**Kick-off: cutting cylinder for the swing-beam shear**

Our shear for 6 mm sheet, 3 m wide, needs its own single-acting hydraulic cylinder with mounting bracket. Two per machine push the blade beam down. We plan 200 cylinders a year.

**Targets**
- Thrust of at least 180 kN at 180 bar. The relief valve opens at 210 bar; proof pressure is 315 bar.
- Stroke of at least 90 mm, at 35 mm/s or more on the 27 l/min available per cylinder.
- If the shear's limit switch fails, the cylinder stops itself at full pressure.
- Mass up to 60 kg.
- Life of one million cuts, one in ten at full thrust and the rest at half or less.
- Up to 125 mm projection outside the side frame.
- Seals, guides and the thrust socket renewable with hand tools.
- Dusty workshop, ISO VG 46 oil. Weekly greasing is acceptable.

**Fixed neighbours**
- Side frame: 40 mm steel with a window 194 mm wide and 300 mm high, its top edge machined square. Six M20 tapped holes stand in two vertical rows 240 mm apart, at 90 mm pitch, the first pair 22 mm below the top edge.
- Blade beam: a fixed ball-ended pin, radius 32 mm, on a vertical line at mid-window, 92 mm inside the frame's outer face. With the blade up, the ball's centre is 286 mm below the window's top edge. The pin tilts 3 degrees each way.
- Nitrogen return cylinder: lifts the beam and pushes down on our bracket with 15 kN. Its foot is a hollow sphere of radius 32 mm that rocks, centred 141 mm further inboard than the pin and 222 mm below the top edge.
- Hose: ISO 8434-1, 24 degree cone, size 20S, M30x2.

**Cost and making**
The shear is a mid-priced machine, so cost matters, but a leaking cylinder stops a customer's shop. We are a welding and machining shop. There is no money for patterns or dies, and welding is by hand.

## Design

Heights run down from the window's top edge. Offsets run from the ram's axis, positive toward the frame. The frame fills offsets 52 to 92 mm.

## What the cut asks of the cylinder

**1. Bore 120 mm.** The area is π × 60² = 11,310 mm². That gives 204 kN at 180 bar, 237 kN at 210 bar, and 39.8 mm/s on 27 l/min. A 110 mm bore gives only 171 kN. A 140 mm bore slows to 29 mm/s.

**2. A piston with a thinner rod, not a plunger.** The nitrogen cylinder returns the ram, so only one side needs oil. A solid 120 mm plunger would work, but over the 166 mm of rod it adds (120² − 80²) × π/4 × 166 mm³ of steel. That is 8.2 kg, which uses up the mass limit. With an 80 mm rod the front side stays dry. It needs a wiper and a filtered breather, but no rod seal.

## Getting 204 kN into the frame

**3. The closed end butts on the window's top edge.** Bolts alone lose: six M20 at about 125 kN preload and a friction of 0.15 hold 113 kN. Instead, the barrel sits in the window and a segment of its closed end, from offset 52 mm outward, bears on the frame. After the 3 mm chamfer the segment measures 2,290 mm², so it carries 89 N/mm² at 180 bar and 104 at 210. It stays unpainted.

**4. Ribs and plate take the tilt, not the thrust.** The segment's centre lies 63 mm off the axis, so each full cut leaves 204 kN × 0.063 m = 12.8 kNm. Two ribs, 15 mm thick and 212 mm long, carry it to a plate bolted outside the frame. Their bending stress is 6 × 12.8 × 10⁶ / (2 × 15 × 212²) = 57 N/mm². If the plate stays flat and pivots on its lower end, the top bolts pull about 17 kN each.

**5. The plate is 20 mm thick at the wings.** Its 24 mm holes give the M20 bolts enough play to push the closed end home before they are tightened. The middle is left 1.5 mm proud and lies inside the window, so on the frame's side only the wings and a strip along the top need facing.

**6. A welded bracket in S355.** A casting would need a pattern. Ribs, gussets, shelf and plate are laser-cut, and the barrel is of the same weldable steel.

## Keeping oil behind the piston

**7. Barrel turned from solid, 165 mm outside.** A welded-in end would put a seam under pulsing pressure. The wall is 22.5 mm, and 21.5 mm at the honing run-out. Hoop stress there at 210 bar is 21 × (82.5² + 61²) / (82.5² − 61²) = 72 N/mm².

**8. The port lies inside the 40 mm floor.** A G3/4 port through the wall would need a length of dead bore that the seal may never cross. Here a 16 mm drilling runs in from the side and another rises into the bore 38 mm off the axis. A 50 mm boss, 14 mm high, holds the piston off the floor and clears the riser by 5 mm.

**9. The length is a sum.** Floor 40, boss 14, piston 52, stroke 100 and gland 46 make 252 mm. The piston's guide rings sweep heights 59 to 202 mm, and the 120 mm bore runs from 58 to 203 mm.

**10. A neck brings the port through the plate.** An adapter screwed straight into the barrel would end 5 mm below the plate's outer face, where its nut could not be turned in a small hole. The 48 mm neck puts its hexagon 7 mm outside. A bought swivel elbow then turns the hose along the frame; a straight hose would need its whole bend beyond the plate.

## A rod that is pushed sideways

**11. Three guide rings.** With a friction of 0.1 at the ball, the pin applies 204 kN × 0.1 × 32 mm = 0.65 kNm. At full stroke the outermost rings are 68 mm apart, so the gland's ring sees about 9.6 kN, or 8 N/mm² on 80 × 15 mm. Any side force from the beam's swing adds 3.3 times itself there; it has to be worked out from the beam's arc, then tested.

**12. A separate ball seat.** The socket wears, so it is a hardened 42CrMo4 piece pressed into the C45 ram. The pocket's floor takes the thrust. The ball's pressure is 204 kN / 2,600 mm² = 78 N/mm² before the grease grooves and the centre hole are taken off.

**13. The gland is the emergency stop.** It is ductile iron, screwed in on M135x2. At 237 kN, with half of the 17 mm thread cylinder in shear, the stress is 66 N/mm².

## A footing for the return cylinder

**14. Shelf, two gussets and a bronze button.** The button's dome has its centre on the shelf's face, 222 mm down and 141 mm inboard. The 20 mm shelf alone would bend at 91 N/mm² under 15 kN; the 8 mm gussets bring that down. The force then runs through barrel, ribs and plate to the bolts, whose friction holds it.

## Making 200 a year
- **Barrel:** rough-turned from bar; finished and honed after welding.
- **Plate:** laser-cut from 25 mm; faced and drilled after welding, the wings in one set-up with the closed end.
- **Ribs, gussets, shelf:** laser-cut. The square edges of ribs and gussets against the round barrel leave an open V for the weld. The shelf's seat is reamed after welding.
- **Ram:** turned, induction-hardened, ground and chromed, so it needs grinding stock and a relief at the shoulder.
- **Ball seat:** turned, grooved, hardened and ground.
- **Gland, button, neck:** turned from bar.
- **Bought:** U-cup, guide rings, wiper, bonded seals, adapter, swivel elbow with O-ring, breather, grease nipples, lock screw.

## From fixture to proof test
1. Weld the ribs to the plate, lay the barrel on them, then weld on shelf and gussets.
2. Stress-relieve, blast, machine, hone, wash and paint, with the working faces masked.
3. Bond the button into the shelf; fit its nipple.
4. Press the ball seat into the ram; fit U-cup and guide rings.
5. Oil the bore and push the ram in.
6. Screw down the gland with its ring and wiper, and lock it. Fit the rod's nipple.
7. Fit breather, neck, adapter and elbow with their seals.
8. Bleed, then proof-test with the ram restrained.

## The brief, line by line
- **Thrust:** met, 204 kN at 180 bar.
- **Stroke and speed:** met, 100 mm and 39.8 mm/s.
- **Pressure:** hoop stress is low at 210 bar. The 315 bar proof is to be tested. The port's mouth is the tightest spot, at an estimated 275 N/mm² at 180 bar, where the frame also squeezes it. Scaled up, that is about 320 at 210 bar and 480 at proof pressure. Both are above the yield of S355 in so thick a bar, about 285, so the mouth yields locally as drawn. Before release, an elastic-plastic calculation must show that this stays harmless, or the floor must be made thicker round the port; the proof test comes after that.
- **Stop at full pressure:** holds by calculation, with 66 N/mm² in the gland's thread against a shear yield of about 120 in even the softest ductile iron; to be tested.
- **Mass:** met, 55.0 kg.
- **Projection:** met, 110 mm to the elbow's thread and 116 mm over the hose's 36 mm nut.
- **One million cuts:** to be tested, and the main risk. The rib seams work near the top of what cycling allows. With ribs 12 mm thick I estimate 200,000 to 450,000 full-thrust cuts at the ribs' mouth ends, and eight times that at half thrust. For the brief's mix, the low estimate would just miss: 100/200 + 900/1,600 = 106% of that life. So the ribs are 15 mm thick and their seams in proportion: the low estimate becomes 200,000 × (15/12)³ = 390,000 full-thrust cuts, and the mix uses 100/390 + 900/3,120 = 54% of that life. The port's mouth is not in this sum; its fatigue life at 275 N/mm² per full cut must be calculated too. The beads are taken round the ends, and these places need inspection.
- **Hand-tool service:** met for seals and guides; the gland takes a face spanner. An M8 screw jacks the ball seat out against an estimated 13 to 22 kN, which is to be tested; it must be of grade 12.9, as 8.8 could yield.
- **Pin tilt:** met. Even a shank as thick as the ball could tilt 25 degrees.
- **Frame, pin, return cylinder, hose:** met, to the given sizes.
- **Dust and greasing:** wiper and breather are provided; to be tested. Button and ball seat take their weekly grease through nipples. The dry side has only assembly oil and the oil film that passes the seal. The polyurethane and NBR seals suit mineral oil of ISO VG 46.
- **Cost:** not costed; steel, hours and bought parts still have to be priced. Turning the barrel from solid wastes steel; that is the price of a seamless end.

design.py (build123d, millimetres) builds the pieces and their assembly, and ends with product, the parts list, where each made piece names the folder of its shop programs. Its other words: bodies: what moves as one, the first standing still; joins: how the copies of a body hold; joints: a tree, each at 0 in the pose drawn; holds_by: the pair that keeps a setting, or hand, or load; stops: copies that meet at the end of a range; order: each copy with the way it comes from, and how far; show: about six seconds of the product at work; stands: false if it is held, hung or bolted down; mounted: what a wall, door or bench holds; part_of: the larger machine; yearly: how many are made in a year; spec: the ratings, loads, sizes and flows of such a product.

FILE: design.py
"""Single-acting ram of a swing-beam shear, with its welded mounting bracket."""
from math import atan2, cos, degrees, pi, radians, sin, sqrt, tan

from build123d import *


# Barrel. The y sizes count along the cylinder from its closed end, the x sizes from its axis toward the plate.
BARREL_D, BARREL_L, BARREL_EDGE, EDGE = 165, 252, 3, 1
BORE, FLOOR, STROKE = 120, 40, 100  # the floor is thick enough to hold the whole oil port
HONE_D, HONE_L, HONE_RAMP, CORNER_R = 122, 18, 3, 8  # run-out for the hone, with a round corner against fatigue
BORE_END, RELIEF_D, LEAD_IN = 203, 124, 5.5  # the seal passes clear of the breather port, then is led in
MOUTH_D, RUNOUT_D, RUNOUT_L, THREAD_EDGE = 128, 136, 4, 1.5  # the gland's seat and its thread's ends
PORT_Y, PORT_X, PORT_SEAT = 22, 79, 45
PORT_DEPTH, RISER_X = 25, 38  # the oil comes up through the floor, clear of its corner and of the ram's boss
VENT_Y, VENT_X, VENT_SEAT = 212, 81.5, 20

# Threads: major diameter, pitch, tap drill
G34, G34_P, G34_DRILL = 26.44, 1.814, 24.5  # ISO 228 G3/4
G18, G18_P, G18_DRILL = 9.73, 0.907, 8.8  # ISO 228 G1/8
M30, M30_P = 30, 2  # ISO 8434-1 size 20S
M135, M135_P, M135_PLAY = 135, 2, 0.1  # 6H/6g: the play is not drawn, gland and barrel are both at the major diameter
M8, M8_P, M8_DRILL = 8, 1, 7  # DIN 71412 grease nipple
COARSE_P, COARSE_DRILL = 1.25, 6.8  # M8 of the lock screw and the jacking screw
PORT_TAP, VENT_TAP, NIPPLE_TAP = 22, 11, 8  # to the tap's tip; the G3/4 ports have 17.5 of full thread

# Bracket. The barrel lies in a window of the shear's side frame, and the plate's two wings are bolted on the frame's outside.
# The closed end butts on the window's edge, which takes all the thrust; ribs and bolts take only its tilting moment.
THICK, RIB_T, THIN = 20, 15, 8
PLATE_X, PLATE_Y, PLATE_L, PLATE_W, PLATE_CLIP = 92, -5, 275, 280, 15
FRAME_T = 40  # the closed end is bare of paint where it bears on the frame
WING_Z, SKIM = 92, 1.5  # the wings are faced after welding, in one set-up with the closed end
PAD_Y = 5  # the plate's end laps over the window's edge, and is faced level with the wings up to here
BOLT_D, BOLT_PITCH, BOLT_ROWS = 24, 90, 240  # ISO 273 coarse for M20: the play lets the closed end be set on the frame
NECK_HOLE, VENT_HOLE = 40, 30
RIB_Y, RIB_L, RIB_Z = 21, 212, 66
SHELF_Y, SHELF_REACH, SHELF_W, SHELF_CLIP, HORN = 222, 170, 145, 12, 2
GUSSET_Y, GUSSET_L, GUSSET_REACH, GUSSET_END, GUSSET_TOE = 124, 111, 138, 25, 4

# Button on which the return cylinder rocks
BUTTON_X, BUTTON_D, BUTTON_H, DOME_R = -141, 44, 32, 32
WAIST_D, WAIST_L = 34, 16
SPIGOT_D, SPIGOT_PLAY = 24, 0.07
GREASE_W, GREASE_RING, RING_LIFT = 1.5, 24, 0.2
DOME_Z = BUTTON_H - DOME_R
RING_Z = DOME_Z + sqrt(DOME_R ** 2 - (GREASE_RING / 2) ** 2) + RING_LIFT

# Ram, with lengths from its stop boss
BOSS_D, BOSS_L, PISTON_D, PISTON_L = 50, 14, 119.4, 52
ROD_D, RAM_L, ROD_LEAD, ROD_RELIEF_D, ROD_RELIEF_L = 80, 232, 3, 79, 3
ROD_GROUND = ROD_D - 0.1  # f7 once it is chromed
GUIDE_T, GUIDE_W, GUIDE_AT = 2.5, 9.7, (19, 52)  # ISO 10766 grooves
CUP_D, CUP_W, CUP_AT = 105, 13, 33
PISTON_END = BOSS_L + PISTON_L

# Ball seat, with lengths from its back. Grease runs from a nipple in the rod's end round the seat and into the socket's grooves.
SEAT_D, SEAT_L, PRESS, BALL_R, BALL_DEPTH = 68, 30, 0.045, 32, 18  # a light fit: the pocket's floor takes the thrust
SEAT_HOLE, JACK_L = 8.5, 9  # an M8 screw in the centre hole jacks a worn seat out
FEED_Z, FEED_D, CHANNEL_D, CHANNEL_W = 21, 3, 65, 5
GROOVE_W, GROOVE_ANGLE, RING_DEPTH, CROSS_DEPTH = 2.5, 45, 1, 0.8
BALL_Z = SEAT_L - BALL_DEPTH + BALL_R
RING_PATH, CROSS_PATH = BALL_R + RING_DEPTH - GROOVE_W / 2, BALL_R + CROSS_DEPTH - GROOVE_W / 2
NIPPLE_AT = RAM_L - SEAT_L + FEED_Z

# Gland, with lengths from its nose. It is screwed down on a step, flush with the barrel's mouth, and stops the ram at full pressure.
GLAND_L, NOSE_D, NOSE_L, PILOT_END, PILOT_D, GLAND_BORE = 46, 114, 14, 26, MOUTH_D - 0.1, 80.6
ROD_GUIDE_AT, ROD_GUIDE_W = 18, 15  # ISO 10766 groove
WIPER_D, WIPER_W, WIPER_MOUTH, WIPER_RIM = 90, 6.3, 87, 2  # ISO 6195 type A groove
PIN_D, PIN_DEPTH, PIN_CIRCLE = 8, 8, 110  # for a face spanner
LOCK_Y, LOCK_L, LOCK_TIP, LOCK_TIP_L, LOCK_KEY = 241, 14, 5, 2, 4  # set screw against the gland's thread
WIPER_AT = GLAND_L - WIPER_RIM - WIPER_W
GLAND_Y = FLOOR + PISTON_END + STROKE
STEP_Y, THREAD_Y = GLAND_Y + NOSE_L, GLAND_Y + PILOT_END

# Oil line
NECK_D, NECK_L, NECK_AF, NECK_HEX = 32, 48, 34, 9
OIL_D, STUD_L = 16, 16  # ISO 1179 studs
UNDERCUT_D, UNDERCUT_L, SEAL_LAND = 23.6, 3, 1  # a ramp leads the bonded seal up onto the land that centres it
SEAL_BORE, SEAL_D, SEAL_T = 27.3, 32.5, 1.25  # bonded seal for ISO 1179 G3/4
ADAPTER_AF, ADAPTER_HEX, COLLAR_D, COLLAR_L, UNION_L = 32, 8, 31.8, 2.5, 16
CONE_D, TUBE_D, CONE_L, TUBE_DEPTH = 22.9, 20, 6.8, 10.5  # 24 degree cone of ISO 8434-1
NUT_AF, NUT_L, NUT_Z = 36, 24, -13
SWIVEL_D, SWIVEL_COLLAR, SWIVEL_L, SWIVEL_BORE, ORING_D, CORD = 24, 27, 4, 15, 17.3, 2.4  # DIN 3865 sealing cone
ELBOW_W, ELBOW_AF, ELBOW_EDGE, ELBOW_RISE, ELBOW_LEG = 28, 27, 9, 31, 38
PASSAGE_L = PORT_X - RISER_X + OIL_D / 2 + EDGE
NECK_X = PORT_X + SEAL_T
ADAPTER_X = NECK_X + NECK_L + SEAL_T
ADAPTER_L = COLLAR_L + ADAPTER_HEX + UNION_L
CONE_X = ADAPTER_X + ADAPTER_L

# Small bought parts
CUP_H, LIP, BAND_PLAY, BAND_GAP = 12, 1.5, 0.2, 3
BREATHER_STUD, NIPPLE_STUD = 7, 5.5

WORKING_BAR, RATED_BAR, RETURN_N = 180, 210, 15000
UP = (Align.CENTER, Align.CENTER, Align.MIN)

# Ribs and gussets touch the barrel with the inner corner of a square edge, which leaves an open V for the weld.
RIB_X, GUSSET_X = (sqrt((BARREL_D / 2) ** 2 - z ** 2) for z in (RIB_Z, SHELF_W / 2))
RIB_W, GUSSET_W = PLATE_X - SKIM - RIB_X, GUSSET_REACH - GUSSET_X
BOLTS = [(PORT_Y + i * BOLT_PITCH, side * BOLT_ROWS / 2) for side in (1, -1) for i in range(3)]


def section(*points):
    """Half section (radius, z) of a round piece, to be revolved."""
    with BuildSketch(Plane.XZ) as half:
        Polygon(*points, align=None)
    return half.sketch


def ring(inner, outer, z, length):
    """Half section of a plain ring or groove."""
    return section((inner / 2, z), (outer / 2, z), (outer / 2, z + length), (inner / 2, z + length))


def hexagon(af, z, length):
    """Spanner hexagon with its corners turned off at 30 degrees."""
    flat, corner = af / 2 - EDGE / 2, af * 0.6
    drop = (corner - flat) * tan(radians(30))
    with BuildPart() as body:
        with BuildSketch(Plane.XY.offset(z)):
            RegularPolygon(af / 2, 6, major_radius=False)
        extrude(amount=length)
        revolve(section((0, z), (flat, z), (corner, z + drop), (corner, z + length - drop), (flat, z + length), (0, z + length)),
                mode=Mode.INTERSECT)
    return body.part


def make_barrel():
    bore, hone, relief, mouth, major = BORE / 2, HONE_D / 2, RELIEF_D / 2, MOUTH_D / 2, M135 / 2
    runout = THREAD_Y - RUNOUT_L
    with BuildPart() as barrel:
        Cylinder(BARREL_D / 2, BARREL_L, align=UP)
        chamfer(barrel.edges().sort_by(Axis.Z)[0], BARREL_EDGE)
        chamfer(barrel.edges().sort_by(Axis.Z)[-1], EDGE)
        with BuildSketch(Plane.XZ) as inside:
            Polygon((0, FLOOR), (hone, FLOOR), (hone, FLOOR + HONE_L - HONE_RAMP), (bore, FLOOR + HONE_L), (bore, BORE_END),
                    (relief, BORE_END + LEAD_IN), (relief, STEP_Y), (mouth, STEP_Y), (mouth, runout - EDGE), (mouth + EDGE, runout),
                    (RUNOUT_D / 2, runout), (RUNOUT_D / 2, THREAD_Y), (major, THREAD_Y), (major, BARREL_L - EDGE),
                    (major + EDGE, BARREL_L), (0, BARREL_L), align=None)
            fillet(inside.vertices().group_by(Axis.Y)[0].sort_by(Axis.X)[-1], CORNER_R)
        revolve(mode=Mode.SUBTRACT)
        with Locations(Pos(0, BARREL_D / 2, LOCK_Y) * Rot(-90, 0, 0)):
            Hole(M8 / 2, PORT_DEPTH)
        for x, y, seat, size, drill, tapped in ((PORT_X, PORT_Y, PORT_SEAT, G34, G34_DRILL, PORT_TAP),
                                                 (VENT_X, VENT_Y, VENT_SEAT, G18, G18_DRILL, VENT_TAP)):
            with Locations(Pos(x, 0, y) * Rot(0, 90, 0)):
                Cylinder(seat / 2, THIN, align=UP, mode=Mode.SUBTRACT)
                CounterBoreHole(drill / 2, size / 2, tapped, PORT_DEPTH)
        with Locations(Pos(PORT_X, 0, PORT_Y) * Rot(0, 90, 0)):
            Hole(OIL_D / 2, PASSAGE_L)
        with Locations(Pos(PORT_X - PASSAGE_L, 0, PORT_Y) * Rot(0, -90, 0)):  # the drill's point
            Cone(OIL_D / 2, 0, 0.3 * OIL_D, align=UP, mode=Mode.SUBTRACT)
        with Locations((RISER_X, 0, FLOOR)):
            Hole(OIL_D / 2, FLOOR - PORT_Y)
    return barrel.part


def make_mounting_plate():
    """The wings' faced seats are on z = 0."""
    with BuildPart() as plate:
        with BuildSketch() as outline:
            with Locations((PLATE_Y + PLATE_L / 2, 0)):
                Rectangle(PLATE_L, PLATE_W)
            chamfer(outline.vertices(), PLATE_CLIP)
        extrude(amount=THICK)
        with BuildSketch(), Locations((PAD_Y, 0)):
            Rectangle(PLATE_Y + PLATE_L - PAD_Y, 2 * WING_Z, align=(Align.MIN, Align.CENTER))
        extrude(amount=-SKIM)
        with Locations((0, 0, THICK)):
            with Locations(*BOLTS):
                Hole(BOLT_D / 2)
            with Locations((PORT_Y, 0)):
                Hole(NECK_HOLE / 2)
            with Locations((VENT_Y, 0)):
                Hole(VENT_HOLE / 2)
    return plate.part


def make_rib():
    with BuildPart() as rib:
        Box(RIB_W, RIB_L, RIB_T, align=Align.MIN)
    return rib.part


def make_gusset():
    with BuildPart() as gusset:
        with BuildSketch():
            Polygon((0, 0), (0, GUSSET_L), (-GUSSET_W, GUSSET_L), (-GUSSET_W, GUSSET_L - GUSSET_END), (-GUSSET_TOE, 0), align=None)
        extrude(amount=THIN)
    return gusset.part


def make_shelf():
    horn = sqrt((BARREL_D / 2) ** 2 - (SHELF_W / 2 - HORN) ** 2)
    with BuildPart() as shelf:
        with BuildSketch() as outline:
            with Locations((-SHELF_REACH, 0)):
                Rectangle(SHELF_REACH - horn, SHELF_W, align=(Align.MIN, Align.CENTER))
            chamfer(outline.vertices().group_by(Axis.X)[0], SHELF_CLIP)
            Circle(BARREL_D / 2, mode=Mode.SUBTRACT)
        extrude(amount=THICK)
        with Locations((BUTTON_X, 0, THICK)):
            Hole(SPIGOT_D / 2)
    return shelf.part


def make_button():
    spigot = (SPIGOT_D - SPIGOT_PLAY) / 2
    with BuildPart() as button:
        with BuildSketch(Plane.XZ):
            with Locations((0, DOME_Z)):
                Circle(DOME_R)
            Polygon((0, -THICK), (spigot - EDGE / 2, -THICK), (spigot, 2 * EDGE - THICK), (spigot, 0), (WAIST_D / 2, 0),
                    (WAIST_D / 2, WAIST_L), (BUTTON_D / 2, WAIST_L), (BUTTON_D / 2, BUTTON_H), (0, BUTTON_H),
                    align=None, mode=Mode.INTERSECT)
        revolve()
        with Locations(Plane.YX.offset(THICK)):
            CounterBoreHole(M8_DRILL / 2, M8 / 2, NIPPLE_TAP)
        with Locations((0, 0, DOME_Z)):  # grease grooves: a cross and a ring
            Torus(DOME_R, GREASE_W / 2, rotation=(90, 0, 0), mode=Mode.SUBTRACT)
            Torus(DOME_R, GREASE_W / 2, rotation=(0, 90, 0), mode=Mode.SUBTRACT)
        with Locations((0, 0, RING_Z)):
            Torus(GREASE_RING / 2, GREASE_W / 2, rotation=(0, 0, 45), mode=Mode.SUBTRACT)
    return button.part


def make_ram():
    rod, piston = ROD_GROUND / 2, PISTON_D / 2
    with BuildPart() as ram:
        revolve(section((0, 0), (BOSS_D / 2, 0), (BOSS_D / 2, BOSS_L), (piston - EDGE, BOSS_L), (piston, BOSS_L + EDGE),
                        (piston, PISTON_END - EDGE), (piston - EDGE, PISTON_END), (rod, PISTON_END),
                        (rod, RAM_L - ROD_LEAD), (rod - EDGE, RAM_L), (0, RAM_L)))
        revolve(ring(ROD_RELIEF_D, BORE, PISTON_END, ROD_RELIEF_L), mode=Mode.SUBTRACT)
        for z in GUIDE_AT:
            revolve(ring(BORE - 2 * GUIDE_T, BORE, z, GUIDE_W), mode=Mode.SUBTRACT)
        revolve(ring(CUP_D, BORE, CUP_AT, CUP_W), mode=Mode.SUBTRACT)
        with Locations((0, 0, RAM_L)):
            Hole(SEAT_D / 2, SEAT_L)
        with Locations(Pos(0, -rod, NIPPLE_AT) * Rot(90, 0, 0)):
            Hole(M8 / 2, NIPPLE_TAP)
    return ram.part


def make_ball_seat():
    r, angle = (SEAT_D + PRESS) / 2, radians(GROOVE_ANGLE)
    with BuildPart() as groove:
        with BuildLine(Plane.XZ) as path:
            CenterArc((0, BALL_Z), CROSS_PATH, -90 - GROOVE_ANGLE, 2 * GROOVE_ANGLE)
        with BuildSketch(Plane(path.line @ 0, z_dir=path.line % 0)):
            Circle(GROOVE_W / 2)
        sweep()
    with BuildPart() as seat:
        revolve(section((0, 0), (r - EDGE, 0), (r, 2 * EDGE), (r, SEAT_L), (0, SEAT_L)))
        with Locations((0, 0, FEED_Z)):
            Torus((CHANNEL_D + CHANNEL_W) / 2, CHANNEL_W / 2, mode=Mode.SUBTRACT)
        with Locations((0, 0, BALL_Z)):
            Sphere(BALL_R, rotation=(0, 0, 45), mode=Mode.SUBTRACT)
        with Locations((0, 0, SEAT_L)):
            CounterBoreHole(M8 / 2, SEAT_HOLE / 2, SEAT_L - JACK_L)
        with Locations((0, 0, BALL_Z - RING_PATH * cos(angle))):  # grease grooves: a ring, and a cross that ends in it
            Torus(RING_PATH * sin(angle), GROOVE_W / 2, rotation=(0, 0, 45), mode=Mode.SUBTRACT)
        with PolarLocations(0, 2, angular_range=180):
            add(groove.part, mode=Mode.SUBTRACT)
        with Locations(Pos(0, -r, FEED_Z) * Rot(90, 0, 0)):
            Hole(FEED_D / 2, r / 2)
    return seat.part


def make_gland():
    bore, nose, pilot, major = GLAND_BORE / 2, NOSE_D / 2, PILOT_D / 2, M135 / 2
    with BuildPart() as gland:
        revolve(section((bore + EDGE, 0), (nose - EDGE, 0), (nose, EDGE), (nose, NOSE_L), (pilot - EDGE / 2, NOSE_L),
                        (pilot, NOSE_L + EDGE), (pilot, PILOT_END), (major - THREAD_EDGE, PILOT_END), (major, PILOT_END + THREAD_EDGE),
                        (major, GLAND_L - THREAD_EDGE), (major - THREAD_EDGE, GLAND_L), (bore, GLAND_L), (bore, EDGE)))
        revolve(ring(ROD_D, ROD_D + 2 * GUIDE_T, ROD_GUIDE_AT, ROD_GUIDE_W), mode=Mode.SUBTRACT)
        revolve(ring(ROD_D, WIPER_D, WIPER_AT, WIPER_W), mode=Mode.SUBTRACT)
        revolve(ring(ROD_D, WIPER_MOUTH, WIPER_AT, GLAND_L), mode=Mode.SUBTRACT)
        with Locations((0, 0, GLAND_L)), PolarLocations(PIN_CIRCLE / 2, 2):
            Hole(PIN_D / 2, PIN_DEPTH)
    return gland.part


def make_port_neck():
    undercut, major, thread_end = UNDERCUT_D / 2, G34 / 2, -SEAL_LAND - UNDERCUT_L
    with BuildPart() as neck:
        revolve(section((0, -STUD_L), (undercut, -STUD_L), (major, major - undercut - STUD_L), (major, thread_end), (undercut, thread_end),
                        (undercut, undercut - major - SEAL_LAND), (major, -SEAL_LAND), (major, 0), (NECK_D / 2, 0), (NECK_D / 2, NECK_L),
                        (0, NECK_L)))
        add(hexagon(NECK_AF, NECK_L - NECK_HEX, NECK_HEX))
        with Locations((0, 0, NECK_L)):
            Hole(OIL_D / 2)
            CounterBoreHole(G34_DRILL / 2, G34 / 2, PORT_TAP, PORT_DEPTH)
    return neck.part


# Bought parts
def make_guide_ring(inner, width):
    with BuildPart() as band:
        revolve(ring(inner, inner + 2 * GUIDE_T - 0.08, BAND_PLAY / 2, width - BAND_PLAY), revolution_arc=360 - BAND_GAP)
    return band.part


def make_piston_seal():
    inner, outer, root = CUP_D / 2, BORE / 2, CUP_H / 2
    with BuildPart() as cup:
        revolve(section((inner, 0), (inner + 2.5, 0), (inner + 3, root), (outer - 3, root), (outer - 2, 0), (outer, 0),
                        (outer + LIP, 1), (outer, root), (outer, CUP_H), (inner, CUP_H)))
    return cup.part


def make_wiper():
    rod, mouth = ROD_D / 2, WIPER_MOUTH / 2
    with BuildPart() as wiper:
        revolve(section((rod + 0.4, 0), (WIPER_D / 2, 0), (WIPER_D / 2, WIPER_W), (mouth, WIPER_W), (mouth, WIPER_W + WIPER_RIM),
                        (rod + 0.6, WIPER_W + 4), (rod - 0.4, WIPER_W + 4), (rod + 0.4, WIPER_W)))
    return wiper.part


def make_lock_screw():
    """Its tip is on z = 0."""
    with BuildPart() as screw:
        revolve(section((0, 0), (LOCK_TIP / 2, 0), (LOCK_TIP / 2, LOCK_TIP_L), (M8 / 2, LOCK_TIP_L), (M8 / 2, LOCK_L), (0, LOCK_L)))
        with BuildSketch(Plane.XY.offset(LOCK_L)):
            RegularPolygon(LOCK_KEY / 2, 6, major_radius=False)
        extrude(amount=-LOCK_KEY, mode=Mode.SUBTRACT)
    return screw.part


def make_bonded_seal():  # the steel ring, without the rubber lip in its bore
    with BuildPart() as seal:
        revolve(ring(SEAL_BORE, SEAL_D, 0, SEAL_T))
    return seal.part


def cone_seat(z):
    """Half section of the cone and tube stop in a union whose mouth is at z."""
    return section((0, z), (0, z - TUBE_DEPTH), (TUBE_D / 2, z - TUBE_DEPTH), (TUBE_D / 2, z - CONE_L), (CONE_D / 2, z))


def make_adapter():
    collar = COLLAR_D / 2
    with BuildPart() as adapter:
        revolve(section((0, -STUD_L), (G34 / 2, -STUD_L), (G34 / 2, 0), (collar, 0), (collar, COLLAR_L),
                        (M30 / 2, COLLAR_L), (M30 / 2, ADAPTER_L), (0, ADAPTER_L)))
        add(hexagon(ADAPTER_AF, COLLAR_L, ADAPTER_HEX))
        Hole(OIL_D / 2)
        revolve(cone_seat(ADAPTER_L), mode=Mode.SUBTRACT)
    return adapter.part


def make_swivel_nut():
    with BuildPart() as nut:
        add(hexagon(NUT_AF, NUT_Z, NUT_L))
        Hole(SWIVEL_D / 2 + 0.1)
        with Locations((0, 0, NUT_Z)):
            Cylinder(M30 / 2, SWIVEL_L - NUT_Z, align=UP, mode=Mode.SUBTRACT)
    return nut.part


def make_elbow():
    body, major, groove = ELBOW_W / 2, M30 / 2, 1.3 * CORD
    shoulder, root = NUT_Z + NUT_L + 2 * EDGE, ELBOW_LEG - UNION_L
    with BuildPart() as hose_end:
        revolve(section((0, root), (major, root), (major, ELBOW_LEG - EDGE), (major - EDGE, ELBOW_LEG), (0, ELBOW_LEG)))
        for z in range(root + M30_P, ELBOW_LEG - M30_P, M30_P):  # the open thread's turns, as rings
            revolve(section((major, z - 0.6), (major - 1, z), (major, z + 0.6)), mode=Mode.SUBTRACT)
        revolve(cone_seat(ELBOW_LEG), mode=Mode.SUBTRACT)
    with BuildPart() as elbow:
        with BuildSketch(Plane.XZ) as forging:
            Polygon((body, shoulder), (body, ELBOW_RISE + body), (-root, ELBOW_RISE + body), (-root, ELBOW_RISE - body),
                    (-body, ELBOW_RISE - body), (-body, shoulder), align=None)
            fillet(forging.vertices().sort_by(Axis((0, 0, 0), (1, 1, 0)))[-1], body)
        extrude(amount=ELBOW_AF / 2, both=True)
        sides = elbow.faces().filter_by(Plane.XZ).edges()
        fillet([e for e in sides if e.center().Z > shoulder + 0.1 and e.center().X > 0.1 - root], ELBOW_EDGE)
        revolve(section((0, -CONE_L), (TUBE_D / 2, -CONE_L), (CONE_D / 2, 0), (CONE_D / 2, EDGE), (SWIVEL_COLLAR / 2, EDGE),
                        (SWIVEL_COLLAR / 2, SWIVEL_L), (SWIVEL_D / 2, SWIVEL_L), (SWIVEL_D / 2, shoulder), (0, shoulder)))
        revolve(ring(ORING_D, M30, -(CONE_L + groove) / 2, groove), mode=Mode.SUBTRACT)
        with Locations(Plane(origin=(0, 0, ELBOW_RISE), x_dir=(0, 1, 0), z_dir=(-1, 0, 0))):
            add(hose_end.part)
            Cylinder(OIL_D / 2, ELBOW_LEG, align=UP, mode=Mode.SUBTRACT)
            Sphere(OIL_D / 2, mode=Mode.SUBTRACT)
        with Locations((0, 0, -CONE_L)):
            Cylinder(SWIVEL_BORE / 2, CONE_L + ELBOW_RISE, align=UP, mode=Mode.SUBTRACT)
    return elbow.part


def make_o_ring():
    with BuildPart() as seal:
        Torus((ORING_D + CORD) / 2, CORD / 2)
    return seal.part


def make_breather():
    with BuildPart() as breather:
        revolve(section((0, -BREATHER_STUD), (G18 / 2, -BREATHER_STUD), (G18 / 2, 0), (5.5, 0), (5.5, 8), (0, 8)))
        add(hexagon(13, 0, 6))
        Hole(2.5)
    return breather.part


def make_grease_nipple():  # DIN 71412 A; without its ball and spring
    with BuildPart() as nipple:
        revolve(section((0, -NIPPLE_STUD), (M8 / 2, -NIPPLE_STUD), (M8 / 2, 0), (3, 0), (3, 4.5), (2.4, 6), (3.25, 7.5),
                        (3.25, 8.5), (2.2, 10.5), (0, 10.5)))
        add(hexagon(9, 0, 5))
        Hole(1)
    return nipple.part


LEAN = atan2(PLATE_W / 2 - SHELF_W / 2 - THIN, PLATE_X + GUSSET_REACH)
POSE = Pos(0, 0, PLATE_W / 2 * cos(LEAN) - PLATE_X * sin(LEAN)) * Rot(0, -degrees(LEAN), 0)


def axial(y, x=0):
    """A place on the cylinder's axis, or beside it, with z toward the mouth."""
    return POSE * Pos(x, y, 0) * Rot(-90, 0, 0)


def radial(x, y=PORT_Y):
    """A place with z outward through the plate."""
    return POSE * Location(Plane(origin=(x, y, 0), x_dir=(0, 1, 0), z_dir=(1, 0, 0)))


if __name__ == "__main__":
    rib, gusset, nipple, seal = make_rib(), make_gusset(), make_grease_nipple(), make_bonded_seal()
    guide = make_guide_ring(BORE - 2 * GUIDE_T, GUIDE_W)
    assembly = Compound(children=[
        axial(0) * make_barrel(),  # Barrel-1
        radial(PLATE_X, 0) * make_mounting_plate(),  # Mounting plate-1
        POSE * Pos(RIB_X, RIB_Y, RIB_Z) * rib,  # Rib-1
        POSE * Pos(RIB_X, RIB_Y, -RIB_Z - RIB_T) * rib,  # Rib-2
        axial(SHELF_Y) * make_shelf(),  # Shelf-1
        POSE * Pos(-GUSSET_X, GUSSET_Y, SHELF_W / 2) * gusset,  # Upper gusset-1
        POSE * Pos(-GUSSET_X, GUSSET_Y, -SHELF_W / 2 - THIN) * gusset,  # Lower gusset-1
        axial(SHELF_Y, BUTTON_X) * Rot(180, 0, 45) * make_button(),  # Button-1
        axial(SHELF_Y + THICK, BUTTON_X) * nipple,  # Grease nipple-1
        axial(FLOOR) * make_ram(),  # Ram-1
        axial(FLOOR + RAM_L - SEAT_L) * make_ball_seat(),  # Ball seat-1
        POSE * Pos(0, FLOOR + NIPPLE_AT, ROD_GROUND / 2) * nipple,  # Grease nipple-2
        axial(FLOOR + CUP_AT + CUP_W - CUP_H) * make_piston_seal(),  # Piston seal-1
        axial(FLOOR + GUIDE_AT[0]) * guide,  # Piston guide ring-1
        axial(FLOOR + GUIDE_AT[1]) * Rot(0, 0, 180) * guide,  # Piston guide ring-2
        axial(GLAND_Y) * make_gland(),  # Gland-1
        axial(GLAND_Y + ROD_GUIDE_AT) * make_guide_ring(ROD_D + 0.08, ROD_GUIDE_W),  # Rod guide ring-1
        axial(GLAND_Y + WIPER_AT) * make_wiper(),  # Wiper-1
        POSE * Pos(0, LOCK_Y, -M135 / 2) * Rot(180, 0, 0) * make_lock_screw(),  # Lock screw-1
        radial(VENT_X, VENT_Y) * make_breather(),  # Breather-1
        radial(PORT_X) * seal,  # Bonded seal-1
        radial(NECK_X) * make_port_neck(),  # Port neck-1
        radial(NECK_X + NECK_L) * seal,  # Bonded seal-2
        radial(ADAPTER_X) * Rot(0, 0, 15) * make_adapter(),  # Adapter-1
        radial(CONE_X) * make_swivel_nut(),  # Swivel nut-1
        radial(CONE_X - CONE_L / 2) * make_o_ring(),  # O-ring-1
        radial(CONE_X) * make_elbow(),  # Elbow-1
    ])


def point(x, y, z=0):
    return list((POSE * Pos(x, y, z)).position)


def made(folder, material, finish, **more):
    return {"folder": folder, "material": material, "finish": finish, **more}


def bought(name, material, finish, **more):
    return {"bought": name, "material": material, "finish": finish, **more}


def thread(male, d, pitch, start, end):
    return {"male": male, "d": d, "pitch": pitch, "from": start, "to": end}


def put(copy, way, travel):
    return {"put": [copy], "from": way, "travel": travel}


MOUTH, CLOSED_END = [0, 1, 0], [0, -1, 0]
PLATE_SIDE, SHELF_SIDE = [cos(LEAN), 0, sin(LEAN)], [-cos(LEAN), 0, -sin(LEAN)]
ABOVE, BELOW = [-sin(LEAN), 0, cos(LEAN)], [sin(LEAN), 0, -cos(LEAN)]
S355, ORANGE, ORIGIN = "structural steel S355", "#b4502d paint", [0, 0, 0]
ELBOW = "swivel elbow ISO 8434-1 20S, M30x2, 400 bar"
NEWTONS_PER_BAR = pi * BORE ** 2 / 40

product = {
    "name": "Shear cylinder with mounting bracket",
    "yearly": 200,
    "part_of": "swing-beam shear",
    "stands": False, "mounted": ["Mounting plate-1"],  # bolted to the side frame, on which the closed end butts: see the mates
    "pieces": {
        "Barrel": made("barrel", S355, ORANGE, inside="steel",
                       threads=[thread(False, G34, G34_P, [PORT_X, 0, PORT_Y], [PORT_X - PORT_TAP, 0, PORT_Y]),
                                thread(False, M135, M135_P, [0, 0, BARREL_L], [0, 0, THREAD_Y])]),
        "Mounting plate": made("mounting_plate", S355, "#dcd8ac paint"),
        "Rib": made("rib", S355, ORANGE),
        "Shelf": made("shelf", S355, ORANGE),
        "Upper gusset": made("gusset", S355, ORANGE),
        "Lower gusset": made("gusset", S355, ORANGE),
        "Button": made("button", "bronze CuSn12", "bronze"),
        "Ram": made("ram", "steel C45", "chrome"),
        "Ball seat": made("ball_seat", "alloy steel 42CrMo4", "steel"),
        "Gland": made("gland", "ductile iron", "cast iron", threads=[thread(True, M135, M135_P, [0, 0, GLAND_L], [0, 0, PILOT_END])]),
        "Port neck": made("port_neck", "free-cutting steel 11SMnPb30", "blackened steel",
                          threads=[thread(True, G34, G34_P, [0, 0, -SEAL_LAND - UNDERCUT_L], [0, 0, -STUD_L])]),
        "Piston seal": bought("piston U-cup seal 120 x 105 x 12, polyurethane, 350 bar", "rubber PU", "blue rubber"),
        "Piston guide ring": bought("split guide ring 120 x 115 x 9.7, fabric resin", "phenolic laminate", "brown plastic"),
        "Rod guide ring": bought("split guide ring 80 x 85 x 15, fabric resin", "phenolic laminate", "brown plastic"),
        "Wiper": bought("rod wiper 80 x 90 x 6.3, polyurethane", "rubber PU", "black rubber"),
        "Lock screw": bought("socket set screw M8x12 with brass tip", "steel", "blackened steel",
                             threads=[thread(True, M8, COARSE_P, [0, 0, LOCK_L], [0, 0, LOCK_TIP_L])]),
        "Bonded seal": bought("bonded seal washer G3/4, 27.3 x 32.5 x 1.25, steel with NBR lip", "steel", "zinc steel"),
        "Adapter": bought("stud adapter ISO 8434-1 20S x G3/4, 400 bar", "steel", "zinc steel",
                          threads=[thread(True, G34, G34_P, ORIGIN, [0, 0, -STUD_L]),
                                   thread(True, M30, M30_P, [0, 0, ADAPTER_L - UNION_L], [0, 0, ADAPTER_L])]),
        "Swivel nut": bought(ELBOW, "steel", "zinc steel", threads=[thread(False, M30, M30_P, [0, 0, NUT_Z], [0, 0, SWIVEL_L])]),
        "Elbow": bought(ELBOW, "steel", "zinc steel", hosted=True,  # no screw: its free thread takes the nut of the shear's hose
                        threads=[thread(True, M30, M30_P, [UNION_L - ELBOW_LEG, 0, ELBOW_RISE], [-ELBOW_LEG, 0, ELBOW_RISE])]),
        "O-ring": {"bought": f"ORING {ORING_D}x{CORD}", "material": "rubber NBR"},
        "Breather": bought("breather G1/8 with sintered filter", "brass", "brass",
                           threads=[thread(True, G18, G18_P, ORIGIN, [0, 0, -BREATHER_STUD])]),
        "Grease nipple": bought("grease nipple DIN 71412 A M8x1", "steel", "zinc steel",
                                threads=[thread(True, M8, M8_P, ORIGIN, [0, 0, -NIPPLE_STUD])]),
    },
    "bodies": {"barrel": ["Barrel-1"],
               "ram": ["Ram-1", "Ball seat-1", "Grease nipple-2", "Piston seal-1", "Piston guide ring-1", "Piston guide ring-2"]},
    "joins": [
        # MIG: each rib has a 10 mm fillet on both sides, laid before the barrel covers the inner one; no bead is drawn
        ["Rib-1", "Mounting plate-1", "weld"], ["Rib-2", "Mounting plate-1", "weld"],
        # MIG: the V at each rib and gusset is filled from its root to the plate's full thickness, and the bead is taken round the ends
        *[[copy, "Barrel-1", "weld"] for copy in ("Rib-1", "Rib-2", "Upper gusset-1", "Lower gusset-1")],
        # MIG: 6 mm fillets on both sides
        *[[copy, "Shelf-1", "weld"] for copy in ("Barrel-1", "Upper gusset-1", "Lower gusset-1")],
        ["Button-1", "Shelf-1", "glue"],  # retaining compound; the shoulder takes the load
        ["Ball seat-1", "Ram-1", "press"],
        # the seal is stretched over the piston into its groove, and the split rings are sprung into theirs
        ["Piston seal-1", "Ram-1", "snap"],
        ["Piston guide ring-1", "Ram-1", "snap"], ["Piston guide ring-2", "Ram-1", "snap"], ["Rod guide ring-1", "Gland-1", "snap"]],
    "joints": [{"name": "stroke", "type": "slide", "on": "barrel", "moves": "ram", "at": point(0, GLAND_Y), "axis": MOUTH,
                "range": [0, STROKE], "holds_by": "load"}],
    "stops": [{"joint": "stroke", "at": 0, "between": ["Ram-1", "Barrel-1"]},
              {"joint": "stroke", "at": STROKE, "between": ["Ram-1", "Gland-1"]}],
    "order": [
        {"put": ["Mounting plate-1"]},
        put("Rib-1", SHELF_SIDE, 30), put("Rib-2", SHELF_SIDE, 30), put("Barrel-1", SHELF_SIDE, 60), put("Shelf-1", SHELF_SIDE, 60),
        put("Upper gusset-1", ABOVE, 30), put("Lower gusset-1", BELOW, 30),
        put("Button-1", CLOSED_END, 40), put("Grease nipple-1", MOUTH, 20),
        {"group": "ram", "steps": [
            {"put": ["Ram-1"]}, put("Ball seat-1", MOUTH, 40), put("Piston seal-1", CLOSED_END, 50),
            put("Piston guide ring-1", CLOSED_END, 30), put("Piston guide ring-2", MOUTH, 200)]},
        put("@ram", MOUTH, 240),
        {"group": "gland", "steps": [{"put": ["Gland-1"]}, put("Rod guide ring-1", CLOSED_END, 35), put("Wiper-1", MOUTH, 15)]},
        put("@gland", MOUTH, 90),  # it is screwed in with a face spanner
        put("Lock screw-1", BELOW, 20), put("Grease nipple-2", ABOVE, 20),
        put("Breather-1", PLATE_SIDE, 50), put("Bonded seal-1", PLATE_SIDE, 50), put("Port neck-1", PLATE_SIDE, 60),
        put("Bonded seal-2", PLATE_SIDE, 10), put("Adapter-1", PLATE_SIDE, 25),
        {"group": "elbow", "steps": [{"put": ["Elbow-1", "Swivel nut-1"]}, put("O-ring-1", SHELF_SIDE, 20)]},
        put("@elbow", PLATE_SIDE, 25)],
    "show": [{"move": {"stroke": STROKE}, "seconds": 2.5}, {"move": {"stroke": 0}, "seconds": 1.5},
             {"move": {"stroke": STROKE}, "seconds": 1.5}, {"move": {"stroke": 0}, "seconds": 1}],
    "spec": {
        "grams": 55000,
        "mates": [["Elbow-1", "M30x2"], ["Mounting plate-1", f"six M20 bolts, {BOLT_PITCH} x {BOLT_ROWS}"],
                  ["Barrel-1", "thrust face on the frame's window", point(PLATE_X - FRAME_T, 0), CLOSED_END],
                  ["Ball seat-1", f"ball socket R{BALL_R}"], ["Button-1", f"dome R{DOME_R}"],
                  ["Port neck-1", "G3/4 port", point(NECK_X + NECK_L, PORT_Y), PLATE_SIDE],
                  ["Barrel-1", "G3/4 port", point(PORT_X, PORT_Y), PLATE_SIDE],
                  ["Barrel-1", "G1/8 port", point(VENT_X, VENT_Y), PLATE_SIDE]],
        "work": [{"drive": "stroke", "by": "fluid", "out": "stroke", "travel": STROKE,
                  "newtons": round(WORKING_BAR * NEWTONS_PER_BAR), "rated": round(RATED_BAR * NEWTONS_PER_BAR)}],
        "loads": [{"in": "Barrel-1", "bar": RATED_BAR}, {"in": "Port neck-1", "bar": RATED_BAR},
                  {"joint": "stroke", "newtons": round(RATED_BAR * NEWTONS_PER_BAR)},
                  {"on": "Button-1", "newtons": RETURN_N, "way": MOUTH, "at": point(BUTTON_X, SHELF_Y - BUTTON_H)}],
        "flows": [{"of": "hydraulic oil", "bar": RATED_BAR, "bore": 15, "open": {"stroke": STROKE / 2},
                   "in": point(CONE_X + ELBOW_RISE, PORT_Y - ELBOW_LEG + TUBE_DEPTH),
                   "out": point(RISER_X, FLOOR + BOSS_L / 2)}]},
}
